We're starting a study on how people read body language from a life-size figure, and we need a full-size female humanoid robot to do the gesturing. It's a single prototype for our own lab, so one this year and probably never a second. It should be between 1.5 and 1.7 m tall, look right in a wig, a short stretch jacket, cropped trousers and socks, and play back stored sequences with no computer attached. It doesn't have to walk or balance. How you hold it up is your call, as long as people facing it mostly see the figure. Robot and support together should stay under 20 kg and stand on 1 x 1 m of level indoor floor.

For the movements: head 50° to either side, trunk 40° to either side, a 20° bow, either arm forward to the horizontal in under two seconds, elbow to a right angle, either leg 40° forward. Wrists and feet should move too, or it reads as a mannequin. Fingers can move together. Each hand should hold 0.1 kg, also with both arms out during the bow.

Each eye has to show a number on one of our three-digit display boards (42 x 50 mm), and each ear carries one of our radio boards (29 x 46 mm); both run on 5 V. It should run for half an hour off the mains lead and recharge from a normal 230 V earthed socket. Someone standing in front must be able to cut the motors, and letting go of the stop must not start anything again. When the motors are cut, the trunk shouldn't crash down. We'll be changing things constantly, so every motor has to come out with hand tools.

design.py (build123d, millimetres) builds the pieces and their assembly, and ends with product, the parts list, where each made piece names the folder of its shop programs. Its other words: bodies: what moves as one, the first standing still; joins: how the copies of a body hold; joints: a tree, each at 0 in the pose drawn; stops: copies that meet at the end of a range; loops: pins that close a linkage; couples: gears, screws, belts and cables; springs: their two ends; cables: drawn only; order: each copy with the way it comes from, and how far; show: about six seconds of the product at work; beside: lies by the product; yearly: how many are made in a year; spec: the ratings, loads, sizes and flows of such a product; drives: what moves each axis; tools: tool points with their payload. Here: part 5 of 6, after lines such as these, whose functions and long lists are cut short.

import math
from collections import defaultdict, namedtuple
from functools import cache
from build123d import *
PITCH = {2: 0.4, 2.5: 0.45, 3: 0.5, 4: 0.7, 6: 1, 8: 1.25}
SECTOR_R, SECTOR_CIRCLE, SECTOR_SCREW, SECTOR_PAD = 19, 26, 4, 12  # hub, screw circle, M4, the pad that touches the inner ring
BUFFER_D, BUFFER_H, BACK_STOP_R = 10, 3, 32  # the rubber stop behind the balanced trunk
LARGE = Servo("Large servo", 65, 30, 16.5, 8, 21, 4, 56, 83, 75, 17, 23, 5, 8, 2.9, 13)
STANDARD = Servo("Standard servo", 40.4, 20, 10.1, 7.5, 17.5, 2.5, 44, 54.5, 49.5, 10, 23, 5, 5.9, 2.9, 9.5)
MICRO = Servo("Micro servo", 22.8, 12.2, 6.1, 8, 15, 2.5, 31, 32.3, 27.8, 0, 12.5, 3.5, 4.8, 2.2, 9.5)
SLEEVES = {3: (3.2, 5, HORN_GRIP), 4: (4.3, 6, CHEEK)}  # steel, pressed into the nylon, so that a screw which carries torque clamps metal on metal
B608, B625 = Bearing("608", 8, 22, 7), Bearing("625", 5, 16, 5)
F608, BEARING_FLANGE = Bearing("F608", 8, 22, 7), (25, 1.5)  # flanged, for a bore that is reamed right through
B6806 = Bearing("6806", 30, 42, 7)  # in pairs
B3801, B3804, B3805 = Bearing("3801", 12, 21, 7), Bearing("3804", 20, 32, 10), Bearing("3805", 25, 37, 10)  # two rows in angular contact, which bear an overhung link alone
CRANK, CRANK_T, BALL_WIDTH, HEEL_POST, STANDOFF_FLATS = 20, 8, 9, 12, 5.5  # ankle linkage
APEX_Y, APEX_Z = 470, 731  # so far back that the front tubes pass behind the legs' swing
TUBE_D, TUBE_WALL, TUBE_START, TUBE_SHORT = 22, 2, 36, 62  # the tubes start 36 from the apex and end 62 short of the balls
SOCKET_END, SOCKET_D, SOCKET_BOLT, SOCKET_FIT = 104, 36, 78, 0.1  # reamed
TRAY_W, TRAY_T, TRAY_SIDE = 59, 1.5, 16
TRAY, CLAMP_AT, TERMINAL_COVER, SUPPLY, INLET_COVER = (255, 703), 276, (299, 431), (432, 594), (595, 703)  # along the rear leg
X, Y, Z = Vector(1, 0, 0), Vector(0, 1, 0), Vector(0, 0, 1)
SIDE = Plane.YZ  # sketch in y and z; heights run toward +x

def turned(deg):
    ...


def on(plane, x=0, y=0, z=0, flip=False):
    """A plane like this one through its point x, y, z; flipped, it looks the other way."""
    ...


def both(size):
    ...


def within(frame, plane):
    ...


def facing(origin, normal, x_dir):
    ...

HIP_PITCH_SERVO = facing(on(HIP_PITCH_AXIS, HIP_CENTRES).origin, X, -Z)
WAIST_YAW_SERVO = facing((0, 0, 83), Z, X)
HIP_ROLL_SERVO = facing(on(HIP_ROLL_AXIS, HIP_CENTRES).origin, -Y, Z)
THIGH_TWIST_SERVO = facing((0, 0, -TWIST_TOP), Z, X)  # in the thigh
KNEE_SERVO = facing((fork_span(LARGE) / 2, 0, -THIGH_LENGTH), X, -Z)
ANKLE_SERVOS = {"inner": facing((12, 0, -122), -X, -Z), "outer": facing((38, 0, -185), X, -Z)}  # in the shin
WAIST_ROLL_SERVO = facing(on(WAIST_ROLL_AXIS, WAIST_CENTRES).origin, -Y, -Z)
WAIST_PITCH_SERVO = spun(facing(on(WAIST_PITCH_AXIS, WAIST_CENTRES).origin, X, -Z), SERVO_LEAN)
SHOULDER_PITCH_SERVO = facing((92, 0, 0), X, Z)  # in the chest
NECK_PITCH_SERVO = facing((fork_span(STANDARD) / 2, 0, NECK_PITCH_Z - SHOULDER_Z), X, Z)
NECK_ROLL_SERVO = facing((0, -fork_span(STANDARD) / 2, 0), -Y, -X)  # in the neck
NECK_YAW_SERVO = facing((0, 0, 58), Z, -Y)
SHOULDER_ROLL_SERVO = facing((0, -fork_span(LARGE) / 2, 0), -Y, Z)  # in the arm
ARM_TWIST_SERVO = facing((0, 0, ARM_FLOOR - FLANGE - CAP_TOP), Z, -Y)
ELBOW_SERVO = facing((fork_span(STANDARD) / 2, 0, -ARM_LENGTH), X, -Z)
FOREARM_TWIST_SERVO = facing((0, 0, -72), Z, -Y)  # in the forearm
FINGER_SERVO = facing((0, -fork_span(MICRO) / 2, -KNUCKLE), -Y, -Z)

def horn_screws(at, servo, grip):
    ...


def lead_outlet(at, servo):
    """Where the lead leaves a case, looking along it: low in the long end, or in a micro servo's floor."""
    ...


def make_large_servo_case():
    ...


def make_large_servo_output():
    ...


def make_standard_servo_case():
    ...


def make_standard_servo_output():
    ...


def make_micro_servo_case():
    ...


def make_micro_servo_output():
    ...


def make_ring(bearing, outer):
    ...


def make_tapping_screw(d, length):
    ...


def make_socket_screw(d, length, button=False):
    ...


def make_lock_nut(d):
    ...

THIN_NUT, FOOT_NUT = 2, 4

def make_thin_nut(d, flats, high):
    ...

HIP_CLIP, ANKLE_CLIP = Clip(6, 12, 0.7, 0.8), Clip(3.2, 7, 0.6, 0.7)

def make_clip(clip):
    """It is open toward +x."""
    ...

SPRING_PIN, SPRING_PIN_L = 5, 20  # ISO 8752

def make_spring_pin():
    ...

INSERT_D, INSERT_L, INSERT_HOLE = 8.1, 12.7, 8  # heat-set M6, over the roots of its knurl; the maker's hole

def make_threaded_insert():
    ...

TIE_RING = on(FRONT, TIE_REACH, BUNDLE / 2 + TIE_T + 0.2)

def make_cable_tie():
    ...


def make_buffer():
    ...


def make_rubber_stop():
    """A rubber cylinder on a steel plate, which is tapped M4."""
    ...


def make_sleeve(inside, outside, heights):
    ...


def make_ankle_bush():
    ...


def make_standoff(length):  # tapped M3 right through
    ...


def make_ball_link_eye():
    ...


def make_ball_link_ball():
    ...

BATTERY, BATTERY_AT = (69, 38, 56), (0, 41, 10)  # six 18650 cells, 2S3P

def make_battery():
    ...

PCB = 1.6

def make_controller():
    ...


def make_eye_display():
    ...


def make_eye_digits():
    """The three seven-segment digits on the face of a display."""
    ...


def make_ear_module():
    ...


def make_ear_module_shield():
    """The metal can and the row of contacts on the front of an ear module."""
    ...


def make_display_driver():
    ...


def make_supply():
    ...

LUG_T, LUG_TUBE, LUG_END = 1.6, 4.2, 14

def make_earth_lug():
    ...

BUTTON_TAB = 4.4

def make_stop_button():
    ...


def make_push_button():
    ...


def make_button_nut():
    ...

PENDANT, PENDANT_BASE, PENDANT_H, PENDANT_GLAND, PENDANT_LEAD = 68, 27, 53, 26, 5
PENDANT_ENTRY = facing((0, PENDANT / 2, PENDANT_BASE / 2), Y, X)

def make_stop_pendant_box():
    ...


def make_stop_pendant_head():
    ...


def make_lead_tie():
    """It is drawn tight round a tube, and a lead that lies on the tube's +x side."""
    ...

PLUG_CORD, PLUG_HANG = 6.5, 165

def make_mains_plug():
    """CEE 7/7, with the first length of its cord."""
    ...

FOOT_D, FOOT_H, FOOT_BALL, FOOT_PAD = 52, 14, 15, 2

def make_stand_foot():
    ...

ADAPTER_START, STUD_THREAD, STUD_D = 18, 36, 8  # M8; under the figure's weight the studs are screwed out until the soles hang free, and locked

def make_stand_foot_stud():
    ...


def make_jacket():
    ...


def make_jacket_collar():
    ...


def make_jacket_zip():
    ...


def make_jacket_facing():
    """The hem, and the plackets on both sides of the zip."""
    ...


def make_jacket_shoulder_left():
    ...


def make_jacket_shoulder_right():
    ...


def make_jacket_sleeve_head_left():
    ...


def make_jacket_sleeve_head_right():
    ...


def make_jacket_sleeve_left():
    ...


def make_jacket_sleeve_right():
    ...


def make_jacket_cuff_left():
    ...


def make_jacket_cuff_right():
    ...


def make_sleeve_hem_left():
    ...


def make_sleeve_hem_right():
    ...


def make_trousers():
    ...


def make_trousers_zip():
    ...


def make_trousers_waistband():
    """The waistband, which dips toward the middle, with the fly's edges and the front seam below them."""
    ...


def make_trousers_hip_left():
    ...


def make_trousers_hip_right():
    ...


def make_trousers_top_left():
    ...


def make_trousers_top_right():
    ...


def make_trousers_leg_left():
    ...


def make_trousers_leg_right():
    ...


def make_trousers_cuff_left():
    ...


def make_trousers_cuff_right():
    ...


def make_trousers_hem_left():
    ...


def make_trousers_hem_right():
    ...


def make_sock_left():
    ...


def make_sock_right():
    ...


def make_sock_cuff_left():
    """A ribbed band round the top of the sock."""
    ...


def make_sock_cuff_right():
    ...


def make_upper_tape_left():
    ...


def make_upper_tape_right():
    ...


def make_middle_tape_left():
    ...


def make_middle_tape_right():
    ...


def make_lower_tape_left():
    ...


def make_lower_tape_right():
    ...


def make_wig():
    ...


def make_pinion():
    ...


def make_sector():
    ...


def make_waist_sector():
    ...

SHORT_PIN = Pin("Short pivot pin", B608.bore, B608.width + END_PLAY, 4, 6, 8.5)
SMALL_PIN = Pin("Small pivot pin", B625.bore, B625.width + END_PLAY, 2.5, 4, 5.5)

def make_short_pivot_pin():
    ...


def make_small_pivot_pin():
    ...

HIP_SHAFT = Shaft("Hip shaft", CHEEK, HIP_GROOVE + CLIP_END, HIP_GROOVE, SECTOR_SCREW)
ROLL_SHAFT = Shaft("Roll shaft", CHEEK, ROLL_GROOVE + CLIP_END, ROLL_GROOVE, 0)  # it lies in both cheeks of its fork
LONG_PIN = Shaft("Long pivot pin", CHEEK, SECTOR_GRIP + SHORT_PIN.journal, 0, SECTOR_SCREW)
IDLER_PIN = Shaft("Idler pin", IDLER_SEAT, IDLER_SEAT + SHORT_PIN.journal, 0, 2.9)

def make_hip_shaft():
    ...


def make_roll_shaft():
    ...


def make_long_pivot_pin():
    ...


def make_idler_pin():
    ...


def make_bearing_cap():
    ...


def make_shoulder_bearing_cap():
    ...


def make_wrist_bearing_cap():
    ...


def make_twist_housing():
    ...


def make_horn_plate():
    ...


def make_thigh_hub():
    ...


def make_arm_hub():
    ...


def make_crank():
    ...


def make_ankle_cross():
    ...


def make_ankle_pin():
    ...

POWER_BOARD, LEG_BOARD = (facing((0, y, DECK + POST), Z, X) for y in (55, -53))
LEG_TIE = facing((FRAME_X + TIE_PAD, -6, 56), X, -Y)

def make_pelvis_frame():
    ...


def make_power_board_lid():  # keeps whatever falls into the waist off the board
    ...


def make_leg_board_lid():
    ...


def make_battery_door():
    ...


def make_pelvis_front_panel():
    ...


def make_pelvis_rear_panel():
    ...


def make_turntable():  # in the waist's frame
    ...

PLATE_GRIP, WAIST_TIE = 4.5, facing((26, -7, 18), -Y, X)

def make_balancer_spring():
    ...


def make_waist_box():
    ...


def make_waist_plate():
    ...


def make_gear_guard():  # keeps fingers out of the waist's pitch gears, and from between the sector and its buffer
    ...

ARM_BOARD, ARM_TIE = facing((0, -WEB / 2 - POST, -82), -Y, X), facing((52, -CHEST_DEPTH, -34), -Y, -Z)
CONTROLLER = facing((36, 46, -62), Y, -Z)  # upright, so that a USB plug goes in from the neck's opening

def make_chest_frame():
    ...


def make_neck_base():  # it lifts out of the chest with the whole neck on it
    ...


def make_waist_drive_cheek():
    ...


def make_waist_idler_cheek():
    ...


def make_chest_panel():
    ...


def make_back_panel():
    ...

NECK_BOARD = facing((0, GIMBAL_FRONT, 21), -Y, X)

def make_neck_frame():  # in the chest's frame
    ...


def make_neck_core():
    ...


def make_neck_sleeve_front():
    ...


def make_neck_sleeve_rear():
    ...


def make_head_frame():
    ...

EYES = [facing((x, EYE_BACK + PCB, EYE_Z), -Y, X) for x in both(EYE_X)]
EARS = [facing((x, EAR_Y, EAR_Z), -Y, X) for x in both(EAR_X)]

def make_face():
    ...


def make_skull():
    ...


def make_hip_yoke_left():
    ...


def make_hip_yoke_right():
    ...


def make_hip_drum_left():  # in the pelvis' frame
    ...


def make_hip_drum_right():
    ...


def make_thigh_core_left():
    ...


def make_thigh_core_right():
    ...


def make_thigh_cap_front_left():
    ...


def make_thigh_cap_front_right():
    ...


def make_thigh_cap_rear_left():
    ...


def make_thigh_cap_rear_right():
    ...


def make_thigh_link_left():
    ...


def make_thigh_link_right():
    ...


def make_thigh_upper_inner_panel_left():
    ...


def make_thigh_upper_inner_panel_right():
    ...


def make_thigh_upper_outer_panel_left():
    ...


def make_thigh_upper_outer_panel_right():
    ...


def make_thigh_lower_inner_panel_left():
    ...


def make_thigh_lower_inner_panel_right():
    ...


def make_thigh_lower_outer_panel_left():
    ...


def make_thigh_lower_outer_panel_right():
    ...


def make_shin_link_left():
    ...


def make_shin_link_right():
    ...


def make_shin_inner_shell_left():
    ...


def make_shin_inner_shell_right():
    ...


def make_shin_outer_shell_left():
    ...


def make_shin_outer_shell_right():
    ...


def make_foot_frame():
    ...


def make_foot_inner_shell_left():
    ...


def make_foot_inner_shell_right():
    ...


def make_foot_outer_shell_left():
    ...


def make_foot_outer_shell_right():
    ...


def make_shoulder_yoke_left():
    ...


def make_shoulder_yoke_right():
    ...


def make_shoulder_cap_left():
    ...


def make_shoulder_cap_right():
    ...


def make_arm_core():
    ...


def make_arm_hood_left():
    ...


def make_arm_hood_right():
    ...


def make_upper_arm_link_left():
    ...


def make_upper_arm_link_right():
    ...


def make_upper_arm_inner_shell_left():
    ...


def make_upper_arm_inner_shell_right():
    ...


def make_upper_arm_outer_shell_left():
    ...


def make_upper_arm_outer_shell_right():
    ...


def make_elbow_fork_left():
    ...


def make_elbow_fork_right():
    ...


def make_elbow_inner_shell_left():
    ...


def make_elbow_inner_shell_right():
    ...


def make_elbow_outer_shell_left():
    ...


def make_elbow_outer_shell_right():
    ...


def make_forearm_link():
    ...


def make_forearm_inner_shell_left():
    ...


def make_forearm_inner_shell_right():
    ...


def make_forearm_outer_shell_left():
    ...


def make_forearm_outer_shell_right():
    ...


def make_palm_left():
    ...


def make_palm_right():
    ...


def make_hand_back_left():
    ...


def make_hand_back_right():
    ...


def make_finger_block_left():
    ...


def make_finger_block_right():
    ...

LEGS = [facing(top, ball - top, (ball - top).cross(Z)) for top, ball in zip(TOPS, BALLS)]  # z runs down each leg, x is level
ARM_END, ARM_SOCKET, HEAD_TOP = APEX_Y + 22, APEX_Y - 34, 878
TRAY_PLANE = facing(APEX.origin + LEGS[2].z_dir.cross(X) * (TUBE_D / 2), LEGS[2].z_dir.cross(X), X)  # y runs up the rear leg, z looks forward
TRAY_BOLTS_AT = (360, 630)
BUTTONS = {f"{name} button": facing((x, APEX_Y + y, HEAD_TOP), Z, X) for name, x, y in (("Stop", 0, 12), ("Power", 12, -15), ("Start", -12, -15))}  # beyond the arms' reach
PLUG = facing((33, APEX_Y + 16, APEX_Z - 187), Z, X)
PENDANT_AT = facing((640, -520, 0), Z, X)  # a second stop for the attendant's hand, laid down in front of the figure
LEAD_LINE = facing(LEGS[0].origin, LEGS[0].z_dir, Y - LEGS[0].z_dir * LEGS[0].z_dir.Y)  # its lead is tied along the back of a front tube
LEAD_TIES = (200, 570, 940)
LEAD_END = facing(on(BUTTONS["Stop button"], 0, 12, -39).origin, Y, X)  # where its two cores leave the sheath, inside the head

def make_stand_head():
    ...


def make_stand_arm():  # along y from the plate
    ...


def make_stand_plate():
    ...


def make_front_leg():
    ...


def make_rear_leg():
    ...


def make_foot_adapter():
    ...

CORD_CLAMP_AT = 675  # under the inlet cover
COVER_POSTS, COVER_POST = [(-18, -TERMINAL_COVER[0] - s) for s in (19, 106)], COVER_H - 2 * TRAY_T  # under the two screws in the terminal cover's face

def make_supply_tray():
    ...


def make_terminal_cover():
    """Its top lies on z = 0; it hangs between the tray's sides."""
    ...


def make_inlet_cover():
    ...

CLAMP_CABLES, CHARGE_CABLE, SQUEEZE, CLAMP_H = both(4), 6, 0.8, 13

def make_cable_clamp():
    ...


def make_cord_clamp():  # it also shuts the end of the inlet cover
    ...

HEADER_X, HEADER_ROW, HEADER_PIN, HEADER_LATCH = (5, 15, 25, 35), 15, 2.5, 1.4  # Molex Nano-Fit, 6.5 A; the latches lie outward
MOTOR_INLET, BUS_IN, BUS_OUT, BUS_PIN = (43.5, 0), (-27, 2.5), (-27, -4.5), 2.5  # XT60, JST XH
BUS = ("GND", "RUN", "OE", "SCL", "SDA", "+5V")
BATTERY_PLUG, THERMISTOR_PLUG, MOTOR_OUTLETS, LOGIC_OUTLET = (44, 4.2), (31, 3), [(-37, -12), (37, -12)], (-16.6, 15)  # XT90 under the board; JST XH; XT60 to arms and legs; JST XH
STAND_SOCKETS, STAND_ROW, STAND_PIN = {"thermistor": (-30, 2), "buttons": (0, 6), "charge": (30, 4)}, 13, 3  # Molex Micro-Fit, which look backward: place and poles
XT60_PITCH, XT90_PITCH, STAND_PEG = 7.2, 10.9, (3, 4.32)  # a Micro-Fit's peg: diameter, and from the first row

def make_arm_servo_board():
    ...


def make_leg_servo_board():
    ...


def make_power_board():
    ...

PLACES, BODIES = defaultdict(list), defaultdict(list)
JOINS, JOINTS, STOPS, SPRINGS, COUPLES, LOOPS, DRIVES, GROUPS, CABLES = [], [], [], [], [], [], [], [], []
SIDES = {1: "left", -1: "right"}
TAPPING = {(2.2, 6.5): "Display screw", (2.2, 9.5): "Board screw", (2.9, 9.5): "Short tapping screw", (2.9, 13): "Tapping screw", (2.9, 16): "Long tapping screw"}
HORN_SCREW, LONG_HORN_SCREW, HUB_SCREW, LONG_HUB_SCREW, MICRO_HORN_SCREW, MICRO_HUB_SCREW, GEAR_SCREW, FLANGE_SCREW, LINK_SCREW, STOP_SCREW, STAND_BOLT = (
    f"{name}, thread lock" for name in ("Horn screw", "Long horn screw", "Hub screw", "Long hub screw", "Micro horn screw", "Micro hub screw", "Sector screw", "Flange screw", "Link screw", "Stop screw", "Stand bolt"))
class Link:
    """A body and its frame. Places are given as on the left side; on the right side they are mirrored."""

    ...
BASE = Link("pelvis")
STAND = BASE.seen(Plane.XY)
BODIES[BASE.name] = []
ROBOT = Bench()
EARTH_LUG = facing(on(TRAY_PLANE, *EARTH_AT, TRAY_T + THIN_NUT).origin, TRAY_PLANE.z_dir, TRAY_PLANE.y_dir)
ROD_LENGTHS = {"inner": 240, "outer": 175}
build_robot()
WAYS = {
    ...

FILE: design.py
    "through the web": [("chest", -47, -30, -80), ("chest", -57, -8, -78), ("chest", -54, 16, -78), ("chest", -12, 54, -76)],
    "round the controller": [("chest", 12, 66, -66), ("chest", 46, 66, -54)],
    "bus to the displays": [("chest", -12, 54, -66), ("chest", -54, 16, -68), ("chest", -57, -10, -68), ("chest", -42, -38, -52)],
    "buttons": [("stand", 0, ARM_SOCKET + 6, 838), ("stand", 0, ARM_SOCKET - 12, 840), *(("stand", 0, y, 832) for y in (390, 350, 200, 165)), ("stand", 0, 124, 864), ("stand", 0, 96, 884)],
    "charge": [("stand", 4, 428, 568), ("stand", 8, 435, 600), ("stand", 28, 457, 630), ("stand", 52, 462, 674), ("stand", 48, 440, 763), ("stand", 27, 392, 806), *(("stand", 20, y, 812) for y in (340, 250, 190)),
               ("stand", 29, 132, 864), ("stand", 30, 98, 885)],
    "mains": [("stand", 34, 499, 743), ("stand", 14, 521, 752), ("stand", -22, 524, 737), ("stand", -68, 508, 680), ("stand", -92, 483, 490), ("stand", -52, 459, 340), ("stand", -62, 425, 184), ("stand", -100, 390, 50), ("stand", -195, 380, 4),
              ("stand", -236, 296, 4), ("stand", -235, 149, 4), ("stand", -189, 74, 4), ("stand", -98, 172, 4), ("stand", -45, 226, 4), ("stand", 42, 203, 4), ("stand", 102, 212, 4), ("stand", 209, 327, 4), ("stand", 130, 340, 4), ("stand", 62, 318, 4), ("stand", 22, 322, 14)],
}


def loop(body, start, heading, toward, r, shift):
    """One turn of slack, which the leads draw on as the joints beyond it move."""
    return [(body, *(Vector(start) + heading * r * s + toward * r * (1 - c) + shift * k / 4)) for k, (c, s) in enumerate(map(turned, range(0, 361, 90)))]


def tied(body, tie, heading):
    return [(body, *(within(tie, TIE_RING).origin + heading * s)) for s in (-5, 0, 5)]


WIRE, CHARGE_Z = 1.4, TRAY_T + (CHARGE_CABLE - SQUEEZE) / 2  # one wire of a lead, 0.5 mm2
WAYS |= {
    "hip loop": tied("pelvis", LEG_TIE, -Z) + [("pelvis", *at) for at in ((44, -12, 42), (43, 4, 39), (44, 21, 34), (50, 30, 30), (56, 23, 35))],  # the slack lies on the hood
    "waist tie": tied("waist", WAIST_TIE, Z),
    "waist loop": loop("chest", (28, -34, -152), Z, -Y, 10, X * -5),
    "shoulder loop": tied("chest", ARM_TIE, X) + loop("chest", (67, -31, -46), X, -Y, 14, Z * 9),
    "arm loop": loop("upper arm", (-13, 21, -160), -Z, X, 10, Y * 6),
    "neck loop": loop("chest", (31, -32, -32), Z, -Y, 8, X * 4),
    "head loop": loop("head", (25, -26, 40), Z, -Y, 7, X * 4),
    "display loop": loop("chest", (-35, -42, -36), Z, -Y, 6, X * 3),
    "in the tray": [("stand", *on(TRAY_PLANE, x, -s, CHARGE_Z + z).origin) for x, s, z in ((11, TRAY_BOLTS_AT[0], 5), (CLAMP_CABLES[1], CLAMP_AT + 20, 0.6), (CLAMP_CABLES[1], CLAMP_AT, 0), (CLAMP_CABLES[1], TRAY[0] - 10, 0))],
    "inlet": [("stand", *on(TRAY_PLANE, 0, -s, TRAY_T + (PLUG_CORD - SQUEEZE) / 2 + z).origin) for s, z in ((INLET_COVER[1] - 3, 7), (CORD_CLAMP_AT + 14, 0.3), (CORD_CLAMP_AT, 0), (CORD_CLAMP_AT - 14, 0.3), (TRAY_BOLTS_AT[1], 9))],
    "pendant": [("stand", 10, APEX_Y + 44, 834), ("stand", 36, APEX_Y + 48, 808), ("stand", 52, APEX_Y + 28, 745), ("stand", 54, APEX_Y + 12, 678), ("stand", *on(LEAD_LINE, 30, 0, SOCKET_END).origin),
                *(("stand", *on(LEAD_LINE, (TUBE_D + PENDANT_LEAD) / 2, 0, s + step).origin) for s in LEAD_TIES for step in (-20, 0, 20)),
                ("stand", 358, -158, 66), ("stand", 376, -176, 24), ("stand", 408, -192, 4), ("stand", 428, -230, 3), ("stand", 450, -330, 3), ("stand", 560, -372, 3), ("stand", 634, -410, 5)],
}
CORES = {"battery": 5, "legs": 4.2, "arms": 3.5}  # silicone cores of 6, 4 and 2.5 mm2
BROWN, RED, ORANGE, BLACK, WHITE = (f"{colour} plastic" for colour in ("#4a2c1c", "#c0281e", "#e07a1e", "black", "#dcdcd8"))
WIRES = (BROWN, RED, ORANGE)  # ground, plus, signal
MEGA_PINS = {"GND": (-10.2, -24.1), "+5V": (-12.7, -24.1), "RUN": (30.5, 24.1), "OE": (27.9, 24.1), "SDA": (33, 24.1), "SCL": (35.6, 24.1)}  # D19, which interrupts; D18; D20; D21
DISPLAY_PINS = {"GND": (-24.4, 24.1), "+5V": (45.7, 24.1), "SDA": (-29.5, 24.1), "SCL": (-32, 24.1)}
SOCKETS = {"legs": {}, "arms": {}}  # the class of servo at each socket (x, row) of the two boards


def wire_lane(lane, k):
    """Where wire k of a lead lies: in its sixth of a bundle, or, with no lane, about the middle of its own way; in diameters."""
    radius, angle = (0.6, 120 * k) if lane is None else ((1, 60 * lane), (2, 60 * lane), (1.73, 60 * lane + 30))[k]
    return [radius * v for v in turned(angle)]


def cable(d, finish, start, stretches, end, side=1, lane=(0, 0), last_lane=None):
    """From one terminal to another. A terminal is a link, a plane that looks along the cable, and the height of its plug if it has one."""
    lanes = [last_lane if last_lane and name == stretches[-1] else lane for name in stretches for _ in WAYS[name]]
    links = [Link("pelvis", side, Plane.XY) if body == "stand" else Link(body, side) for name in stretches for body, *_ in WAYS[name]]
    first, last = ([(link, link.plane(at).offset(z)) for z in (0, *plug)] for link, at, *plug in (start, end))
    spots = [first[-1][1].origin, *(link.plane(Plane(xyz)).origin for link, (_, *xyz) in zip(links, (stop for name in stretches for stop in WAYS[name]))), last[-1][1].origin]
    stops = [(link, at.origin, at.z_dir) for link, at in first]
    for link, (u, v), a, b, c in zip(links, lanes, spots, spots[1:], spots[2:]):
        way = ((b - a).normalized() + (c - b).normalized()).normalized()
        across = way.cross(Vector(side, 1, 0)).normalized()
        stops.append((link, b + (across * u * side + across.cross(way) * v) * 1.05 * d, way))
    stops += [(link, at.origin, -at.z_dir) for link, at in reversed(last)]
    CABLES.append({"d": d, "finish": finish, "through": [[link.name, [round(v, 1) for v in spot], [round(v, 3) for v in way]] for link, spot, way in stops]})


def socket(body, board, x, y, plug=16):
    return Link(body), on(board, x, y, PCB), plug


def stand_socket(name, x, y, d):
    """It lies on the power board and looks backward."""
    return BASE, facing(on(POWER_BOARD, STAND_SOCKETS[name][0] + x, STAND_ROW - y, PCB + d / 2).origin, Vector(0, 1, 0.1), X)


def servo_lead(board, place, stretches, body, servo, at, side, lane, servo_side=None):
    (x, row), carrier = place, {"legs": ("pelvis", LEG_BOARD), "arms": ("chest", ARM_BOARD)}[board]
    SOCKETS[board][place] = servo
    for k, finish in enumerate(WIRES):
        outlet = Link(body, side if servo_side is None else servo_side), on(lead_outlet(at, servo), WIRE * (k - 1))
        cable(WIRE, finish, socket(*carrier, x + row * HEADER_PIN * (k - 1), row * HEADER_ROW), stretches, outlet, side, wire_lane(lane, k), wire_lane(None, k))


def lay_servo_leads():
    leg = ["off the leg board", "hip loop", "through the hip", "past the thigh twist", "down the thigh", "round the knee"]
    arm = ["across the chest", "shoulder loop", "through the shoulder", "past the arm twist", "down the arm", "arm loop", "round the elbow"]
    legs = [("hip pitch", (15, -1), 0, "pelvis", LARGE, HIP_PITCH_SERVO), ("hip roll", (35, 1), 3, "thigh cap", LARGE, HIP_ROLL_SERVO), ("thigh twist", (25, 1), 4, "thigh", STANDARD, THIGH_TWIST_SERVO),
            ("knee", (35, -1), 5, "thigh", LARGE, KNEE_SERVO), *((name, place, 6, "shin", STANDARD, at) for (name, at), place in zip(ANKLE_SERVOS.items(), ((25, -1), (15, 1))))]
    arms = [("fingers", (5, -1), 7, "forearm", MICRO, FINGER_SERVO), ("forearm twist", (5, 1), 7, "forearm", MICRO, FOREARM_TWIST_SERVO), ("elbow", (15, -1), 6, "upper arm", STANDARD, ELBOW_SERVO),
            ("arm twist", (15, 1), 4, "upper arm", STANDARD, ARM_TWIST_SERVO), ("shoulder roll", (25, -1), 3, "arm top", LARGE, SHOULDER_ROLL_SERVO), ("shoulder pitch", (35, 1), 0, "chest", LARGE, SHOULDER_PITCH_SERVO)]
    for side in SIDES:
        for board, way, servos in (("legs", leg, legs), ("arms", arm, arms)):
            for k, (name, (x, row), shared, *servo) in enumerate(servos):
                servo_lead(board, (side * x, row), [*way[:shared], name], *servo, side, k)
    waist, neck = ["waist yaw loop", "up the waist", "waist tie", "through the cross wall"], ["up the chest", "neck loop", "into the neck"]
    servo_lead("legs", (-5, 1), ["waist yaw"], "pelvis", STANDARD, WAIST_YAW_SERVO, -1, 0, 0)
    servo_lead("legs", (5, 1), [*waist, "waist roll"], "waist", LARGE, WAIST_ROLL_SERVO, 1, 0)
    servo_lead("legs", (5, -1), [*waist, "waist pitch"], "waist", LARGE, WAIST_PITCH_SERVO, 1, 3)
    servo_lead("arms", (-25, 1), ["neck pitch"], "chest", STANDARD, NECK_PITCH_SERVO, 1, 0)
    servo_lead("arms", (25, 1), [*neck, "neck roll"], "neck", STANDARD, NECK_ROLL_SERVO, 1, 0)
    servo_lead("arms", (35, -1), [*neck, "neck yaw"], "neck", STANDARD, NECK_YAW_SERVO, 1, 1)


def lay_signals():
    mega = lambda pin: (Link("chest"), on(CONTROLLER, *pin, PCB + 8.5))
    for k, net in enumerate(BUS):
        finish, lane = {"GND": BROWN, "+5V": RED}.get(net, ORANGE), turned(60 * k)
        pin = lambda body, board, at, plug=16: socket(body, board, at[0] + BUS_PIN * (k - 2.5), at[1], plug)
        if net != "OE":
            cable(WIRE, finish, pin("pelvis", POWER_BOARD, LOGIC_OUTLET, 22), ["logic"], pin("pelvis", LEG_BOARD, BUS_IN), 1, lane)
        cable(WIRE, finish, pin("pelvis", LEG_BOARD, BUS_OUT), ["waist yaw loop", "up the waist", "waist tie", "bus to the arm board", "waist loop", "onto the arm board"], pin("chest", ARM_BOARD, BUS_OUT), -1, lane)
        cable(WIRE, finish, pin("chest", ARM_BOARD, BUS_IN), ["through the web", *["round the controller"] * (MEGA_PINS[net][1] < 0)], mega(MEGA_PINS[net]), 1, lane)
        if net in DISPLAY_PINS:
            pad = facing(on(NECK_BOARD, BUS_PIN * k - 34, -14, PCB / 2).origin, -Z, X)
            cable(WIRE, finish, mega(DISPLAY_PINS[net]), ["bus to the displays", "display loop"], (Link("neck frame"), pad), 1, lane)
    for side in SIDES:  # each display and each ear module has supply, ground and one serial line
        for k, (name, plug) in enumerate((("eye", on(EYES[1], 0, 9, -6, True)), ("ear", on(EARS[1], 0, 6, -6, True)))):
            for j, finish in enumerate(WIRES):
                pad = facing(on(NECK_BOARD, 7 + 1.5 * (3 * k + j), -14, PCB / 2).origin, -Z, X)
                cable(WIRE, finish, (Link("neck frame", side), pad), ["into the head", "head loop", name], (Link("head", side), on(plug, BUS_PIN * (j - 1))), side, turned(60 * (3 * k + j)), wire_lane(None, j))
    for k, step in enumerate(both(0.5)):
        outlet = facing(Vector(BATTERY_AT) + Vector(5, WIRE * step - 6, BATTERY[2] / 2), X + Z, Y)
        cable(WIRE, WHITE, (BASE, outlet), ["thermistor"], socket("pelvis", POWER_BOARD, THERMISTOR_PLUG[0] + BUS_PIN * step, THERMISTOR_PLUG[1], 22), 1, (step, 0))
        for j, name in enumerate(("Start button", "Stop button", "Power button")):
            start = on(BUTTONS[name], both(BUTTON_TAB)[k], 0, -34, True)
            if name == "Stop button" and k:  # the stop's loop goes out to the pendant by one core, and comes back by the other
                cable(WIRE, BLACK, (STAND, start), [], (STAND, on(LEAD_END, 1, flip=True)))
                start = on(LEAD_END, -1, flip=True)
            cable(WIRE, BLACK, (STAND, start), ["buttons"], stand_socket("buttons", STAND_PIN * (j - 1), STAND_PIN * k, WIRE), 1, (j - 1, step))


def lay_power():
    for finish, pole in ((BLACK, -0.5), (RED, 0.5)):
        xt60 = lambda body, board, at: socket(body, board, at[0], at[1] + XT60_PITCH * pole, 22)
        outlet = facing(Vector(BATTERY_AT) + Vector(0, 7 - CORES["battery"] * pole, BATTERY[2] / 2), 2 * X + Z, Y)
        cable(CORES["battery"], finish, (BASE, outlet), ["off the battery"], (BASE, on(POWER_BOARD, BATTERY_PLUG[0], BATTERY_PLUG[1] - XT90_PITCH * pole, 0, True)), 1, (-pole, 0))
        cable(CORES["arms"], finish, xt60("pelvis", POWER_BOARD, MOTOR_OUTLETS[0]), ["behind the waist", "curled in the chest", "arm rail"], xt60("chest", ARM_BOARD, MOTOR_INLET), 1, (pole, 0))
        cable(CORES["legs"], finish, xt60("pelvis", POWER_BOARD, MOTOR_OUTLETS[1]), ["leg rail"], xt60("pelvis", LEG_BOARD, MOTOR_INLET), 1, (pole, 0))
    for side, name in ((1, "charge"), (-1, "thermistor")):  # four cores, and two
        terminal = facing(on(TRAY_PLANE, 12, -SUPPLY[0], 12).origin, -LEGS[2].z_dir, X)
        cable(CHARGE_CABLE, WHITE, (Link("pelvis", side, Plane.XY), terminal), ["in the tray", "charge"], stand_socket(name, 0, 0, CHARGE_CABLE), side)
    cable(2.6, "#8fb030 plastic", (STAND, on(within(EARTH_LUG, SIDE), 0, LUG_TUBE / 2, LUG_END)), [], (STAND, facing(on(TRAY_PLANE, 12, -SUPPLY[1], 10).origin, LEGS[2].z_dir, X)))
    cable(PLUG_CORD, WHITE, (STAND, PLUG.offset(PLUG_HANG)), ["mains", "inlet"], (STAND, facing(on(TRAY_PLANE, 0, -SUPPLY[1], 15).origin, LEGS[2].z_dir, X)))
    cable(PENDANT_LEAD, BLACK, (STAND, LEAD_END), ["pendant"], (STAND, within(PENDANT_AT, PENDANT_ENTRY).offset(PENDANT_GLAND)))


lay_servo_leads()
lay_signals()
lay_power()

if __name__ == "__main__":
    assembly = Compound(children=[
        *[at * make_pelvis_frame() for at in PLACES["Pelvis frame"]],  # Pelvis frame
        *[at * make_threaded_insert() for at in PLACES["Threaded insert"]],  # Threaded insert
        *[at * make_ring(F608, True) for at in PLACES["Bearing F608 outer ring"]],  # Bearing F608 outer ring
        *[at * make_ring(F608, False) for at in PLACES["Bearing F608 inner ring"]],  # Bearing F608 inner ring
        *[at * make_ring(B608, True) for at in PLACES["Bearing 608 outer ring"]],  # Bearing 608 outer ring
        *[at * make_ring(B608, False) for at in PLACES["Bearing 608 inner ring"]],  # Bearing 608 inner ring
        *[at * make_large_servo_case() for at in PLACES["Large servo case"]],  # Large servo case
        *[at * make_large_servo_output() for at in PLACES["Large servo output"]],  # Large servo output
        *[at * make_tapping_screw(2.9, 13) for at in PLACES["Tapping screw"]],  # Tapping screw
        *[at * make_pinion() for at in PLACES["Pinion"]],  # Pinion

        *[at * make_socket_screw(3, 12, True) for at in PLACES["Long horn screw, thread lock"]],  # Long horn screw, thread lock
        *[at * make_cable_tie() for at in PLACES["Cable tie"]],  # Cable tie
        *[at * make_battery() for at in PLACES["Battery"]],  # Battery
        *[at * make_battery_door() for at in PLACES["Battery door"]],  # Battery door
        *[at * make_tapping_screw(2.9, 9.5) for at in PLACES["Short tapping screw"]],  # Short tapping screw
        *[at * make_power_board() for at in PLACES["Power board"]],  # Power board
        *[at * make_power_board_lid() for at in PLACES["Power board lid"]],  # Power board lid
        *[at * make_tapping_screw(2.2, 9.5) for at in PLACES["Board screw"]],  # Board screw
        *[at * make_standard_servo_case() for at in PLACES["Standard servo case"]],  # Standard servo case
        *[at * make_standard_servo_output() for at in PLACES["Standard servo output"]],  # Standard servo output
        *[at * make_horn_plate() for at in PLACES["Horn plate"]],  # Horn plate
        *[at * make_twist_housing() for at in PLACES["Twist housing"]],  # Twist housing
        *[at * make_ring(B6806, True) for at in PLACES["Bearing 6806 outer ring"]],  # Bearing 6806 outer ring
        *[at * make_ring(B6806, False) for at in PLACES["Bearing 6806 inner ring"]],  # Bearing 6806 inner ring
        *[at * make_stand_plate() for at in PLACES["Stand plate"]],  # Stand plate
        *[at * make_stand_arm() for at in PLACES["Stand arm"]],  # Stand arm
        *[at * make_socket_screw(6, 16) for at in PLACES["Stand bolt, thread lock"]],  # Stand bolt, thread lock
        *[at * make_turntable() for at in PLACES["Turntable"]],  # Turntable
        *[at * make_socket_screw(3, 16, True) for at in PLACES["Hub screw, thread lock"]],  # Hub screw, thread lock
        *[at * make_socket_screw(3, 20, True) for at in PLACES["Long hub screw, thread lock"]],  # Long hub screw, thread lock
        *[at * make_sector() for at in PLACES["Sector"]],  # Sector
        *[at * make_waist_sector() for at in PLACES["Waist sector"]],  # Waist sector
        *[at * make_sleeve(*SLEEVES[4][:2], (0, -SLEEVES[4][2])) for at in PLACES["Sector sleeve"]],  # Sector sleeve
        *[at * make_sleeve(*SLEEVES[3][:2], (0, -SLEEVES[3][2])) for at in PLACES["Horn sleeve"]],  # Horn sleeve
        *[at * make_socket_screw(4, 12, True) for at in PLACES["Sector screw, thread lock"]],  # Sector screw, thread lock
        *[at * make_waist_box() for at in PLACES["Waist box"]],  # Waist box
        *[at * make_buffer() for at in PLACES["Buffer"]],  # Buffer
        *[at * make_rubber_stop() for at in PLACES["Rubber stop"]],  # Rubber stop
        *[at * make_socket_screw(4, 12, True) for at in PLACES["Stop screw, thread lock"]],  # Stop screw, thread lock
        *[at * make_balancer_spring() for at in PLACES["Balancer spring"]],  # Balancer spring
        *[at * make_ankle_pin() for at in PLACES["Balancer pin"]],  # Balancer pin
        *[at * make_clip(ANKLE_CLIP) for at in PLACES["Balancer clip"]],  # Balancer clip
        *[at * make_roll_shaft() for at in PLACES["Roll shaft"]],  # Roll shaft
        *[at * make_clip(HIP_CLIP) for at in PLACES["Roll clip"]],  # Roll clip
        *[at * make_idler_pin() for at in PLACES["Idler pin"]],  # Idler pin
        *[at * make_long_pivot_pin() for at in PLACES["Long pivot pin"]],  # Long pivot pin
        *[at * make_short_pivot_pin() for at in PLACES["Short pivot pin"]],  # Short pivot pin
        *[at * make_waist_plate() for at in PLACES["Waist plate"]],  # Waist plate
        *[at * make_waist_drive_cheek() for at in PLACES["Waist drive cheek"]],  # Waist drive cheek
        *[at * make_waist_idler_cheek() for at in PLACES["Waist idler cheek"]],  # Waist idler cheek
        *[at * make_gear_guard() for at in PLACES["Gear guard"]],  # Gear guard
        *[at * make_chest_frame() for at in PLACES["Chest frame"]],  # Chest frame
        *[at * make_spring_pin() for at in PLACES["Spring pin"]],  # Spring pin
        *[at * make_neck_base() for at in PLACES["Neck base"]],  # Neck base
        *[at * make_ring(B625, True) for at in PLACES["Bearing 625 outer ring"]],  # Bearing 625 outer ring
        *[at * make_ring(B625, False) for at in PLACES["Bearing 625 inner ring"]],  # Bearing 625 inner ring
        *[at * make_neck_frame() for at in PLACES["Neck frame"]],  # Neck frame
        *[at * make_socket_screw(3, 8, True) for at in PLACES["Horn screw, thread lock"]],  # Horn screw, thread lock
        *[at * make_small_pivot_pin() for at in PLACES["Small pivot pin"]],  # Small pivot pin
        *[at * make_display_driver() for at in PLACES["Display driver"]],  # Display driver
        *[at * make_bearing_cap() for at in PLACES["Bearing cap"]],  # Bearing cap
        *[at * make_shoulder_bearing_cap() for at in PLACES["Shoulder bearing cap"]],  # Shoulder bearing cap
        *[at * make_ring(B3805, True) for at in PLACES["Bearing 3805 outer ring"]],  # Bearing 3805 outer ring
        *[at * make_ring(B3805, False) for at in PLACES["Bearing 3805 inner ring"]],  # Bearing 3805 inner ring
        *[at * make_ring(B3804, True) for at in PLACES["Bearing 3804 outer ring"]],  # Bearing 3804 outer ring
        *[at * make_ring(B3804, False) for at in PLACES["Bearing 3804 inner ring"]],  # Bearing 3804 inner ring
        *[at * make_arm_servo_board() for at in PLACES["Arm servo board"]],  # Arm servo board
        *[at * make_leg_servo_board() for at in PLACES["Leg servo board"]],  # Leg servo board
        *[at * make_leg_board_lid() for at in PLACES["Leg board lid"]],  # Leg board lid
        *[at * make_controller() for at in PLACES["Controller"]],  # Controller
        *[at * make_neck_core() for at in PLACES["Neck core"]],  # Neck core
        *[at * make_neck_sleeve_front() for at in PLACES["Neck sleeve front"]],  # Neck sleeve front
        *[at * make_neck_sleeve_rear() for at in PLACES["Neck sleeve rear"]],  # Neck sleeve rear
        *[at * make_tapping_screw(2.9, 16) for at in PLACES["Long tapping screw"]],  # Long tapping screw
        *[at * make_head_frame() for at in PLACES["Head frame"]],  # Head frame
        *[at * make_face() for at in PLACES["Face"]],  # Face
        *[at * make_eye_display() for at in PLACES["Eye display"]],  # Eye display
        *[at * make_eye_digits() for at in PLACES["Eye digits"]],  # Eye digits
        *[at * make_tapping_screw(2.2, 6.5) for at in PLACES["Display screw"]],  # Display screw
        *[at * make_ear_module() for at in PLACES["Ear module"]],  # Ear module
        *[at * make_ear_module_shield() for at in PLACES["Ear module shield"]],  # Ear module shield
        *[at * make_skull() for at in PLACES["Skull"]],  # Skull
        *[at * make_hip_yoke_left() for at in PLACES["Hip yoke left"]],  # Hip yoke left
        *[at * make_hip_shaft() for at in PLACES["Hip shaft"]],  # Hip shaft
        *[at * make_socket_screw(4, 16, True) for at in PLACES["Flange screw, thread lock"]],  # Flange screw, thread lock
        *[at * make_clip(HIP_CLIP) for at in PLACES["Hip clip"]],  # Hip clip
        *[at * make_shin_link_left() for at in PLACES["Shin link left"]],  # Shin link left
        *[at * make_ankle_cross() for at in PLACES["Ankle cross"]],  # Ankle cross
        *[at * make_ankle_bush() for at in PLACES["Ankle bush"]],  # Ankle bush
        *[at * make_ankle_pin() for at in PLACES["Ankle pin"]],  # Ankle pin
        *[at * make_clip(ANKLE_CLIP) for at in PLACES["Ankle clip"]],  # Ankle clip
        *[at * make_foot_frame() for at in PLACES["Foot frame"]],  # Foot frame
        *[at * make_standoff(HEEL_POST) for at in PLACES["Heel post"]],  # Heel post
        *[at * make_crank() for at in PLACES["Crank"]],  # Crank
        *[at * make_sleeve(0, 4, (0, -ROD_LENGTHS["inner"])) for at in PLACES["Inner push rod"]],  # Inner push rod
        *[at * make_thin_nut(4, 7, THIN_NUT) for at in PLACES["Thin nut"]],  # Thin nut
        *[at * make_ball_link_eye() for at in PLACES["Ball link eye"]],  # Ball link eye
        *[at * make_ball_link_ball() for at in PLACES["Ball link ball"]],  # Ball link ball
        *[at * make_socket_screw(3, 14, True) for at in PLACES["Link screw, thread lock"]],  # Link screw, thread lock
        *[at * make_sleeve(0, 4, (0, -ROD_LENGTHS["outer"])) for at in PLACES["Outer push rod"]],  # Outer push rod
        *[at * make_thigh_link_left() for at in PLACES["Thigh link left"]],  # Thigh link left
        *[at * make_thigh_hub() for at in PLACES["Thigh hub"]],  # Thigh hub
        *[at * make_thigh_upper_outer_panel_left() for at in PLACES["Thigh upper outer panel left"]],  # Thigh upper outer panel left
        *[at * make_thigh_upper_inner_panel_left() for at in PLACES["Thigh upper inner panel left"]],  # Thigh upper inner panel left
        *[at * make_thigh_lower_outer_panel_left() for at in PLACES["Thigh lower outer panel left"]],  # Thigh lower outer panel left
        *[at * make_thigh_lower_inner_panel_left() for at in PLACES["Thigh lower inner panel left"]],  # Thigh lower inner panel left
        *[at * make_shin_outer_shell_left() for at in PLACES["Shin outer shell left"]],  # Shin outer shell left
        *[at * make_shin_inner_shell_left() for at in PLACES["Shin inner shell left"]],  # Shin inner shell left
        *[at * make_upper_tape_left() for at in PLACES["Upper tape left"]],  # Upper tape left
        *[at * make_middle_tape_left() for at in PLACES["Middle tape left"]],  # Middle tape left
        *[at * make_lower_tape_left() for at in PLACES["Lower tape left"]],  # Lower tape left
        *[at * make_foot_outer_shell_left() for at in PLACES["Foot outer shell left"]],  # Foot outer shell left
        *[at * make_foot_inner_shell_left() for at in PLACES["Foot inner shell left"]],  # Foot inner shell left
        *[at * make_thigh_core_left() for at in PLACES["Thigh core left"]],  # Thigh core left
        *[at * make_hip_drum_left() for at in PLACES["Hip drum left"]],  # Hip drum left
        *[at * make_thigh_cap_front_left() for at in PLACES["Thigh cap front left"]],  # Thigh cap front left
        *[at * make_thigh_cap_rear_left() for at in PLACES["Thigh cap rear left"]],  # Thigh cap rear left
        *[at * make_hip_yoke_right() for at in PLACES["Hip yoke right"]],  # Hip yoke right
        *[at * make_shin_link_right() for at in PLACES["Shin link right"]],  # Shin link right
        *[at * make_thigh_link_right() for at in PLACES["Thigh link right"]],  # Thigh link right
        *[at * make_thigh_upper_outer_panel_right() for at in PLACES["Thigh upper outer panel right"]],  # Thigh upper outer panel right
        *[at * make_thigh_upper_inner_panel_right() for at in PLACES["Thigh upper inner panel right"]],  # Thigh upper inner panel right
        *[at * make_thigh_lower_outer_panel_right() for at in PLACES["Thigh lower outer panel right"]],  # Thigh lower outer panel right
        *[at * make_thigh_lower_inner_panel_right() for at in PLACES["Thigh lower inner panel right"]],  # Thigh lower inner panel right
        *[at * make_shin_outer_shell_right() for at in PLACES["Shin outer shell right"]],  # Shin outer shell right
        *[at * make_shin_inner_shell_right() for at in PLACES["Shin inner shell right"]],  # Shin inner shell right
        *[at * make_upper_tape_right() for at in PLACES["Upper tape right"]],  # Upper tape right
        *[at * make_middle_tape_right() for at in PLACES["Middle tape right"]],  # Middle tape right
        *[at * make_lower_tape_right() for at in PLACES["Lower tape right"]],  # Lower tape right
        *[at * make_foot_outer_shell_right() for at in PLACES["Foot outer shell right"]],  # Foot outer shell right
        *[at * make_foot_inner_shell_right() for at in PLACES["Foot inner shell right"]],  # Foot inner shell right
        *[at * make_thigh_core_right() for at in PLACES["Thigh core right"]],  # Thigh core right
        *[at * make_hip_drum_right() for at in PLACES["Hip drum right"]],  # Hip drum right
        *[at * make_thigh_cap_front_right() for at in PLACES["Thigh cap front right"]],  # Thigh cap front right
        *[at * make_thigh_cap_rear_right() for at in PLACES["Thigh cap rear right"]],  # Thigh cap rear right
        *[at * make_pelvis_front_panel() for at in PLACES["Pelvis front panel"]],  # Pelvis front panel
        *[at * make_pelvis_rear_panel() for at in PLACES["Pelvis rear panel"]],  # Pelvis rear panel
        *[at * make_forearm_link() for at in PLACES["Forearm link"]],  # Forearm link
        *[at * make_micro_servo_case() for at in PLACES["Micro servo case"]],  # Micro servo case
        *[at * make_micro_servo_output() for at in PLACES["Micro servo output"]],  # Micro servo output
        *[at * make_finger_block_left() for at in PLACES["Finger block left"]],  # Finger block left
        *[at * make_socket_screw(2, 6) for at in PLACES["Micro horn screw, thread lock"]],  # Micro horn screw, thread lock
        *[at * make_sleeve(0, 2, (0, 8)) for at in PLACES["Knuckle pin"]],  # Knuckle pin
        *[at * make_hand_back_left() for at in PLACES["Hand back left"]],  # Hand back left
        *[at * make_palm_left() for at in PLACES["Palm left"]],  # Palm left
        *[at * make_wrist_bearing_cap() for at in PLACES["Wrist bearing cap"]],  # Wrist bearing cap
        *[at * make_ring(B3801, True) for at in PLACES["Bearing 3801 outer ring"]],  # Bearing 3801 outer ring
        *[at * make_ring(B3801, False) for at in PLACES["Bearing 3801 inner ring"]],  # Bearing 3801 inner ring
        *[at * make_elbow_fork_left() for at in PLACES["Elbow fork left"]],  # Elbow fork left
        *[at * make_socket_screw(2, 16) for at in PLACES["Micro hub screw, thread lock"]],  # Micro hub screw, thread lock
        *[at * make_forearm_outer_shell_left() for at in PLACES["Forearm outer shell left"]],  # Forearm outer shell left
        *[at * make_forearm_inner_shell_left() for at in PLACES["Forearm inner shell left"]],  # Forearm inner shell left
        *[at * make_upper_arm_link_left() for at in PLACES["Upper arm link left"]],  # Upper arm link left
        *[at * make_arm_hub() for at in PLACES["Arm hub"]],  # Arm hub
        *[at * make_upper_arm_outer_shell_left() for at in PLACES["Upper arm outer shell left"]],  # Upper arm outer shell left
        *[at * make_upper_arm_inner_shell_left() for at in PLACES["Upper arm inner shell left"]],  # Upper arm inner shell left
        *[at * make_elbow_outer_shell_left() for at in PLACES["Elbow outer shell left"]],  # Elbow outer shell left
        *[at * make_elbow_inner_shell_left() for at in PLACES["Elbow inner shell left"]],  # Elbow inner shell left
        *[at * make_arm_core() for at in PLACES["Arm core"]],  # Arm core
        *[at * make_arm_hood_left() for at in PLACES["Arm hood left"]],  # Arm hood left
        *[at * make_shoulder_yoke_left() for at in PLACES["Shoulder yoke left"]],  # Shoulder yoke left
        *[at * make_shoulder_cap_left() for at in PLACES["Shoulder cap left"]],  # Shoulder cap left
        *[at * make_finger_block_right() for at in PLACES["Finger block right"]],  # Finger block right
        *[at * make_hand_back_right() for at in PLACES["Hand back right"]],  # Hand back right
        *[at * make_palm_right() for at in PLACES["Palm right"]],  # Palm right
        *[at * make_elbow_fork_right() for at in PLACES["Elbow fork right"]],  # Elbow fork right
        *[at * make_forearm_outer_shell_right() for at in PLACES["Forearm outer shell right"]],  # Forearm outer shell right
        *[at * make_forearm_inner_shell_right() for at in PLACES["Forearm inner shell right"]],  # Forearm inner shell right
        *[at * make_upper_arm_link_right() for at in PLACES["Upper arm link right"]],  # Upper arm link right
        *[at * make_upper_arm_outer_shell_right() for at in PLACES["Upper arm outer shell right"]],  # Upper arm outer shell right
        *[at * make_upper_arm_inner_shell_right() for at in PLACES["Upper arm inner shell right"]],  # Upper arm inner shell right
        *[at * make_elbow_outer_shell_right() for at in PLACES["Elbow outer shell right"]],  # Elbow outer shell right
        *[at * make_elbow_inner_shell_right() for at in PLACES["Elbow inner shell right"]],  # Elbow inner shell right
        *[at * make_arm_hood_right() for at in PLACES["Arm hood right"]],  # Arm hood right
        *[at * make_shoulder_yoke_right() for at in PLACES["Shoulder yoke right"]],  # Shoulder yoke right
        *[at * make_shoulder_cap_right() for at in PLACES["Shoulder cap right"]],  # Shoulder cap right
        *[at * make_chest_panel() for at in PLACES["Chest panel"]],  # Chest panel
        *[at * make_back_panel() for at in PLACES["Back panel"]],  # Back panel
        *[at * make_jacket() for at in PLACES["Jacket"]],  # Jacket
        *[at * make_trousers() for at in PLACES["Trousers"]],  # Trousers
        *[at * make_jacket_collar() for at in PLACES["Jacket collar"]],  # Jacket collar
        *[at * make_jacket_zip() for at in PLACES["Jacket zip"]],  # Jacket zip
        *[at * make_jacket_facing() for at in PLACES["Jacket facing"]],  # Jacket facing
        *[at * make_trousers_zip() for at in PLACES["Trousers zip"]],  # Trousers zip
        *[at * make_trousers_waistband() for at in PLACES["Trousers waistband"]],  # Trousers waistband
        *[at * make_wig() for at in PLACES["Wig"]],  # Wig
        *[at * make_trousers_leg_left() for at in PLACES["Trousers leg left"]],  # Trousers leg left
        *[at * make_trousers_cuff_left() for at in PLACES["Trousers cuff left"]],  # Trousers cuff left
        *[at * make_trousers_hem_left() for at in PLACES["Trousers hem left"]],  # Trousers hem left
        *[at * make_sock_left() for at in PLACES["Sock left"]],  # Sock left
        *[at * make_sock_cuff_left() for at in PLACES["Sock cuff left"]],  # Sock cuff left
        *[at * make_trousers_hip_left() for at in PLACES["Trousers hip left"]],  # Trousers hip left
        *[at * make_trousers_top_left() for at in PLACES["Trousers top left"]],  # Trousers top left
        *[at * make_trousers_leg_right() for at in PLACES["Trousers leg right"]],  # Trousers leg right
        *[at * make_trousers_cuff_right() for at in PLACES["Trousers cuff right"]],  # Trousers cuff right
        *[at * make_trousers_hem_right() for at in PLACES["Trousers hem right"]],  # Trousers hem right
        *[at * make_sock_right() for at in PLACES["Sock right"]],  # Sock right
        *[at * make_sock_cuff_right() for at in PLACES["Sock cuff right"]],  # Sock cuff right
        *[at * make_trousers_hip_right() for at in PLACES["Trousers hip right"]],  # Trousers hip right
        *[at * make_trousers_top_right() for at in PLACES["Trousers top right"]],  # Trousers top right
        *[at * make_jacket_sleeve_left() for at in PLACES["Jacket sleeve left"]],  # Jacket sleeve left
        *[at * make_jacket_cuff_left() for at in PLACES["Jacket cuff left"]],  # Jacket cuff left
        *[at * make_sleeve_hem_left() for at in PLACES["Sleeve hem left"]],  # Sleeve hem left
        *[at * make_jacket_sleeve_head_left() for at in PLACES["Jacket sleeve head left"]],  # Jacket sleeve head left
        *[at * make_jacket_shoulder_left() for at in PLACES["Jacket shoulder left"]],  # Jacket shoulder left
        *[at * make_jacket_sleeve_right() for at in PLACES["Jacket sleeve right"]],  # Jacket sleeve right
        *[at * make_jacket_cuff_right() for at in PLACES["Jacket cuff right"]],  # Jacket cuff right
        *[at * make_sleeve_hem_right() for at in PLACES["Sleeve hem right"]],  # Sleeve hem right
        *[at * make_jacket_sleeve_head_right() for at in PLACES["Jacket sleeve head right"]],  # Jacket sleeve head right
        *[at * make_jacket_shoulder_right() for at in PLACES["Jacket shoulder right"]],  # Jacket shoulder right
        *[at * make_stand_head() for at in PLACES["Stand head"]],  # Stand head
        *[at * make_front_leg() for at in PLACES["Front leg"]],  # Front leg
        *[at * make_foot_adapter() for at in PLACES["Foot adapter"]],  # Foot adapter
        *[at * make_stand_foot_stud() for at in PLACES["Stand foot stud"]],  # Stand foot stud
        *[at * make_stand_foot() for at in PLACES["Stand foot"]],  # Stand foot
        *[at * make_sleeve(0, FOOT_D - 2, (0, FOOT_PAD)) for at in PLACES["Stand foot pad"]],  # Stand foot pad
        *[at * make_thin_nut(STUD_D, 13, FOOT_NUT) for at in PLACES["Foot nut"]],  # Foot nut
        *[at * make_socket_screw(5, 40) for at in PLACES["Leg bolt"]],  # Leg bolt
        *[at * make_lock_nut(5) for at in PLACES["Lock nut"]],  # Lock nut
        *[at * make_rear_leg() for at in PLACES["Rear leg"]],  # Rear leg
        *[at * make_mains_plug() for at in PLACES["Mains plug"]],  # Mains plug
        *[at * make_supply_tray() for at in PLACES["Supply tray"]],  # Supply tray
        *[at * make_supply() for at in PLACES["Supply"]],  # Supply
        *[at * make_socket_screw(3, 6, True) for at in PLACES["Supply screw"]],  # Supply screw
        *[at * make_socket_screw(4, 12, True) for at in PLACES["Earth stud"]],  # Earth stud
        *[at * make_earth_lug() for at in PLACES["Earth lug"]],  # Earth lug
        *[at * make_lock_nut(4) for at in PLACES["Earth nut"]],  # Earth nut
        *[at * make_cable_clamp() for at in PLACES["Cable clamp"]],  # Cable clamp
        *[at * make_socket_screw(3, 20) for at in PLACES["Clamp bolt"]],  # Clamp bolt
        *[at * make_lock_nut(3) for at in PLACES["Clamp nut"]],  # Clamp nut
        *[at * make_standoff(COVER_POST) for at in PLACES["Cover post"]],  # Cover post
        *[at * make_cord_clamp() for at in PLACES["Cord clamp"]],  # Cord clamp
        *[at * make_socket_screw(5, 30) for at in PLACES["Tray bolt"]],  # Tray bolt
        *[at * make_terminal_cover() for at in PLACES["Terminal cover"]],  # Terminal cover
        *[at * make_inlet_cover() for at in PLACES["Inlet cover"]],  # Inlet cover
        *[at * make_push_button() for at in PLACES["Power button"]],  # Power button
        *[at * make_push_button() for at in PLACES["Start button"]],  # Start button
        *[at * make_button_nut() for at in PLACES["Button nut"]],  # Button nut
        *[at * make_stop_button() for at in PLACES["Stop button"]],  # Stop button
        *[at * make_stop_pendant_box() for at in PLACES["Stop pendant box"]],  # Stop pendant box
        *[at * make_stop_pendant_head() for at in PLACES["Stop pendant head"]],  # Stop pendant head
        *[at * make_lead_tie() for at in PLACES["Lead tie"]],  # Lead tie
        *[at * make_socket_screw(5, 60) for at in PLACES["Arm bolt"]],  # Arm bolt
    ])

# ---------------------------------------------------------------- product

PALE, NATURAL, NYLON, GLOSS = "#e2e0da paint", "#e2e0da plastic", "#77797d plastic", "#8d9096 plastic"


def made(name, material, finish, **words):
    return {name: {"folder": name.lower().replace(" ", "_"), "material": material, "finish": finish, **words}}


def named(names):
    """The pieces of a list; those that differ left and right stand for both."""
    return [piece for name in names.split(", ") for piece in ([name] if name in PLACES else [f"{name} {side}" for side in SIDES.values()])]


def printed(names, finish, material="PA12"):
    return {k: v for name in named(names) for k, v in made(name, material, finish).items()}


def unit(name, material, finish, grams=None, **words):
    return {"bought": name, "material": material, "finish": finish, **({"grams": grams} if grams else {}), **words}


def thread(d, start, end, male=False, fine=None):
    return {"male": male, "d": d, "pitch": fine or PITCH[d], "from": [round(v, 3) for v in start], "to": [round(v, 3) for v in end]}


def servo_pieces(servo, name, grams):
    holes = [thread(2 if servo is MICRO else 3, p.origin, p.origin - Z * servo.horn_t) for p in horn_screws(Plane.XY, servo, 0)]
    return {f"{servo.name} case": unit(name, "PA6-GF30", "black plastic", grams[0]), f"{servo.name} output": unit(name, "aluminium 6061-T6", "aluminium", grams[1], threads=holes)}


def cloth(names, garment_name, finish):
    return {name: unit(garment_name, "fabric", finish, flexible=True) for name in named(names)}


SWIVEL_FOOT = "swivel foot 52 for tripods, with non-slip pad, tilts 55 degrees, stud M8 x 40"
PIECES = {
    **printed("Pelvis frame, Battery door, Power board lid, Leg board lid, Turntable, Chest frame, Neck base, Neck core, Head frame, Hip yoke, Thigh core, Thigh link, Shin link, Ankle cross, Foot frame, Shoulder yoke, Arm core, "
              "Upper arm link, Elbow fork, Forearm link, Twist housing, Horn plate, Thigh hub, Arm hub, Bearing cap, Shoulder bearing cap, Wrist bearing cap, "
              "Shoulder cap, Arm hood, Upper arm inner shell, Upper arm outer shell, Elbow inner shell, Elbow outer shell", NYLON),
    **printed("Neck sleeve front, Neck sleeve rear, Face, Skull, Chest panel, Back panel, Pelvis front panel, "
              "Pelvis rear panel, Hip drum, Thigh cap front, Thigh cap rear, Thigh upper inner panel, Thigh upper outer panel, Thigh lower inner panel, Thigh lower outer panel, "
              "Shin inner shell, Shin outer shell, Foot inner shell, Foot outer shell, Forearm inner shell, Forearm outer shell, Palm, Hand back, Finger block", PALE),
    **printed("Waist box, Waist plate, Gear guard, Waist drive cheek, Waist idler cheek, Neck frame, Cable clamp, Cord clamp", NATURAL),
    **printed("Stand head", "#4a4b4e plastic"),
    **{k: v for pin in (HIP_SHAFT, ROLL_SHAFT, LONG_PIN, IDLER_PIN, SHORT_PIN, SMALL_PIN) for k, v in made(pin.name, "free-cutting steel 11SMnPb30", "steel").items()},
    **made("Ankle pin", "free-cutting steel 11SMnPb30", "steel"),
    **made("Balancer pin", "free-cutting steel 11SMnPb30", "steel", folder="ankle_pin"),
    **made("Balancer spring", "spring steel", "steel"),
    **made("Pinion", "steel C45", "blackened steel"),
    **made("Sector", "aluminium 7075-T6", "aluminium"),
    **made("Waist sector", "aluminium 7075-T6", "aluminium"),
    **made("Crank", "aluminium 6061-T6", "aluminium"),
    **made("Foot adapter", "aluminium 6061-T6", "aluminium"),
    **made("Front leg", "stainless steel 304", "stainless steel"),
    **made("Rear leg", "stainless steel 304", "stainless steel"),
    **made("Stand arm", "mild steel S235", "dark grey paint"),
    **made("Stand plate", "mild steel S235", "dark grey paint"),
    **made("Supply tray", "aluminium 5052-H32", "aluminium"),
    **made("Terminal cover", "aluminium 5052-H32", "aluminium"),
    **made("Inlet cover", "aluminium 5052-H32", "aluminium"),
    **made("Arm servo board", "FR4", "green"),
    **made("Leg servo board", "FR4", "green"),
    **made("Power board", "FR4", "green"),
    **servo_pieces(LARGE, "hobby servo 65 x 30 x 48, 7.4 V, 6 N m, with disc horn", (150, 10)),
    **servo_pieces(STANDARD, "hobby servo 40 x 20 x 37, 7.4 V, 3.2 N m, with disc horn", (58, 7)),
    **servo_pieces(MICRO, "hobby servo 23 x 12 x 23, 6 V, 0.3 N m, with disc horn", (12.5, 1.5)),
    **{f"Bearing {b.name} {ring} ring": {"bought": f"BEARING {b.name}"} for b in (B608, B625) for ring in ("inner", "outer")},
    **{f"Bearing 6806 {ring} ring": unit("ball bearing 6806-2RS, 30 x 42 x 7", "bearing steel 100Cr6", "steel", grams) for ring, grams in (("inner", 10), ("outer", 16))},
    **{f"Bearing F608 {ring} ring": unit("flanged ball bearing F608-2RS, 8 x 22 x 7, flange 25 x 1.5", "bearing steel 100Cr6", "steel", grams) for ring, grams in (("inner", 4), ("outer", 9))},
    **{f"Bearing {b.name} {ring} ring": unit(f"double-row angular contact ball bearing {b.name}-2RS, {b.bore} x {b.outside} x {b.width}", "bearing steel 100Cr6", "steel", grams)
       for b, weights in ((B3801, (3, 5)), (B3804, (8, 14)), (B3805, (13, 21))) for ring, grams in zip(("inner", "outer"), weights)},
    **{name: {"bought": f"TAPPING {d}x{length}"} for (d, length), name in TAPPING.items()},
    **{name: {"bought": size} for name, size in {
        HORN_SCREW: "ISO7380 M3x8", LONG_HORN_SCREW: "ISO7380 M3x12", HUB_SCREW: "ISO7380 M3x16", LONG_HUB_SCREW: "ISO7380 M3x20", MICRO_HORN_SCREW: "ISO4762 M2x6", MICRO_HUB_SCREW: "ISO4762 M2x16",
        GEAR_SCREW: "ISO7380 M4x12", STOP_SCREW: "ISO7380 M4x12", FLANGE_SCREW: "ISO7380 M4x16", LINK_SCREW: "ISO7380 M3x14", "Supply screw": "ISO7380 M3x6", "Earth stud": "ISO7380 M4x12", "Earth nut": "ISO10511 M4",
        "Clamp bolt": "ISO4762 M3x20", "Clamp nut": "ISO10511 M3", "Leg bolt": "ISO4762 M5x40", "Tray bolt": "ISO4762 M5x30", "Arm bolt": "ISO4762 M5x60", STAND_BOLT: "ISO4762 M6x16", "Lock nut": "ISO7040 M5", "Thin nut": "ISO4035 M4", "Foot nut": "ISO4035 M8",
        **dict.fromkeys(("Hip clip", "Roll clip"), f"DIN6799 {HIP_CLIP.groove}"), **dict.fromkeys(("Ankle clip", "Balancer clip"), f"DIN6799 {ANKLE_CLIP.groove}"),
        "Buffer": f"FOOT {BUFFER_D}x{BUFFER_H}", "Knuckle pin": "ISO2338 2x8",
        "Inner push rod": f"ROD M4x{ROD_LENGTHS['inner']}", "Outer push rod": f"ROD M4x{ROD_LENGTHS['outer']}"}.items()},
    "Threaded insert": unit(f"heat-set threaded insert M6 x {INSERT_L}, knurled, for a hole of {INSERT_HOLE}", "brass C360", "brass", threads=[thread(6, Z * 0, Z * -INSERT_L)]),
    "Spring pin": unit(f"slotted spring pin ISO 8752 {SPRING_PIN} x {SPRING_PIN_L}, heavy duty, 17.54 kN", "spring steel", "blackened steel"),
    **{name: unit("spacer sleeve {} x {} x {}, steel".format(*SLEEVES[size]), "free-cutting steel 11SMnPb30", "zinc steel") for name, size in (("Horn sleeve", 3), ("Sector sleeve", SECTOR_SCREW))},
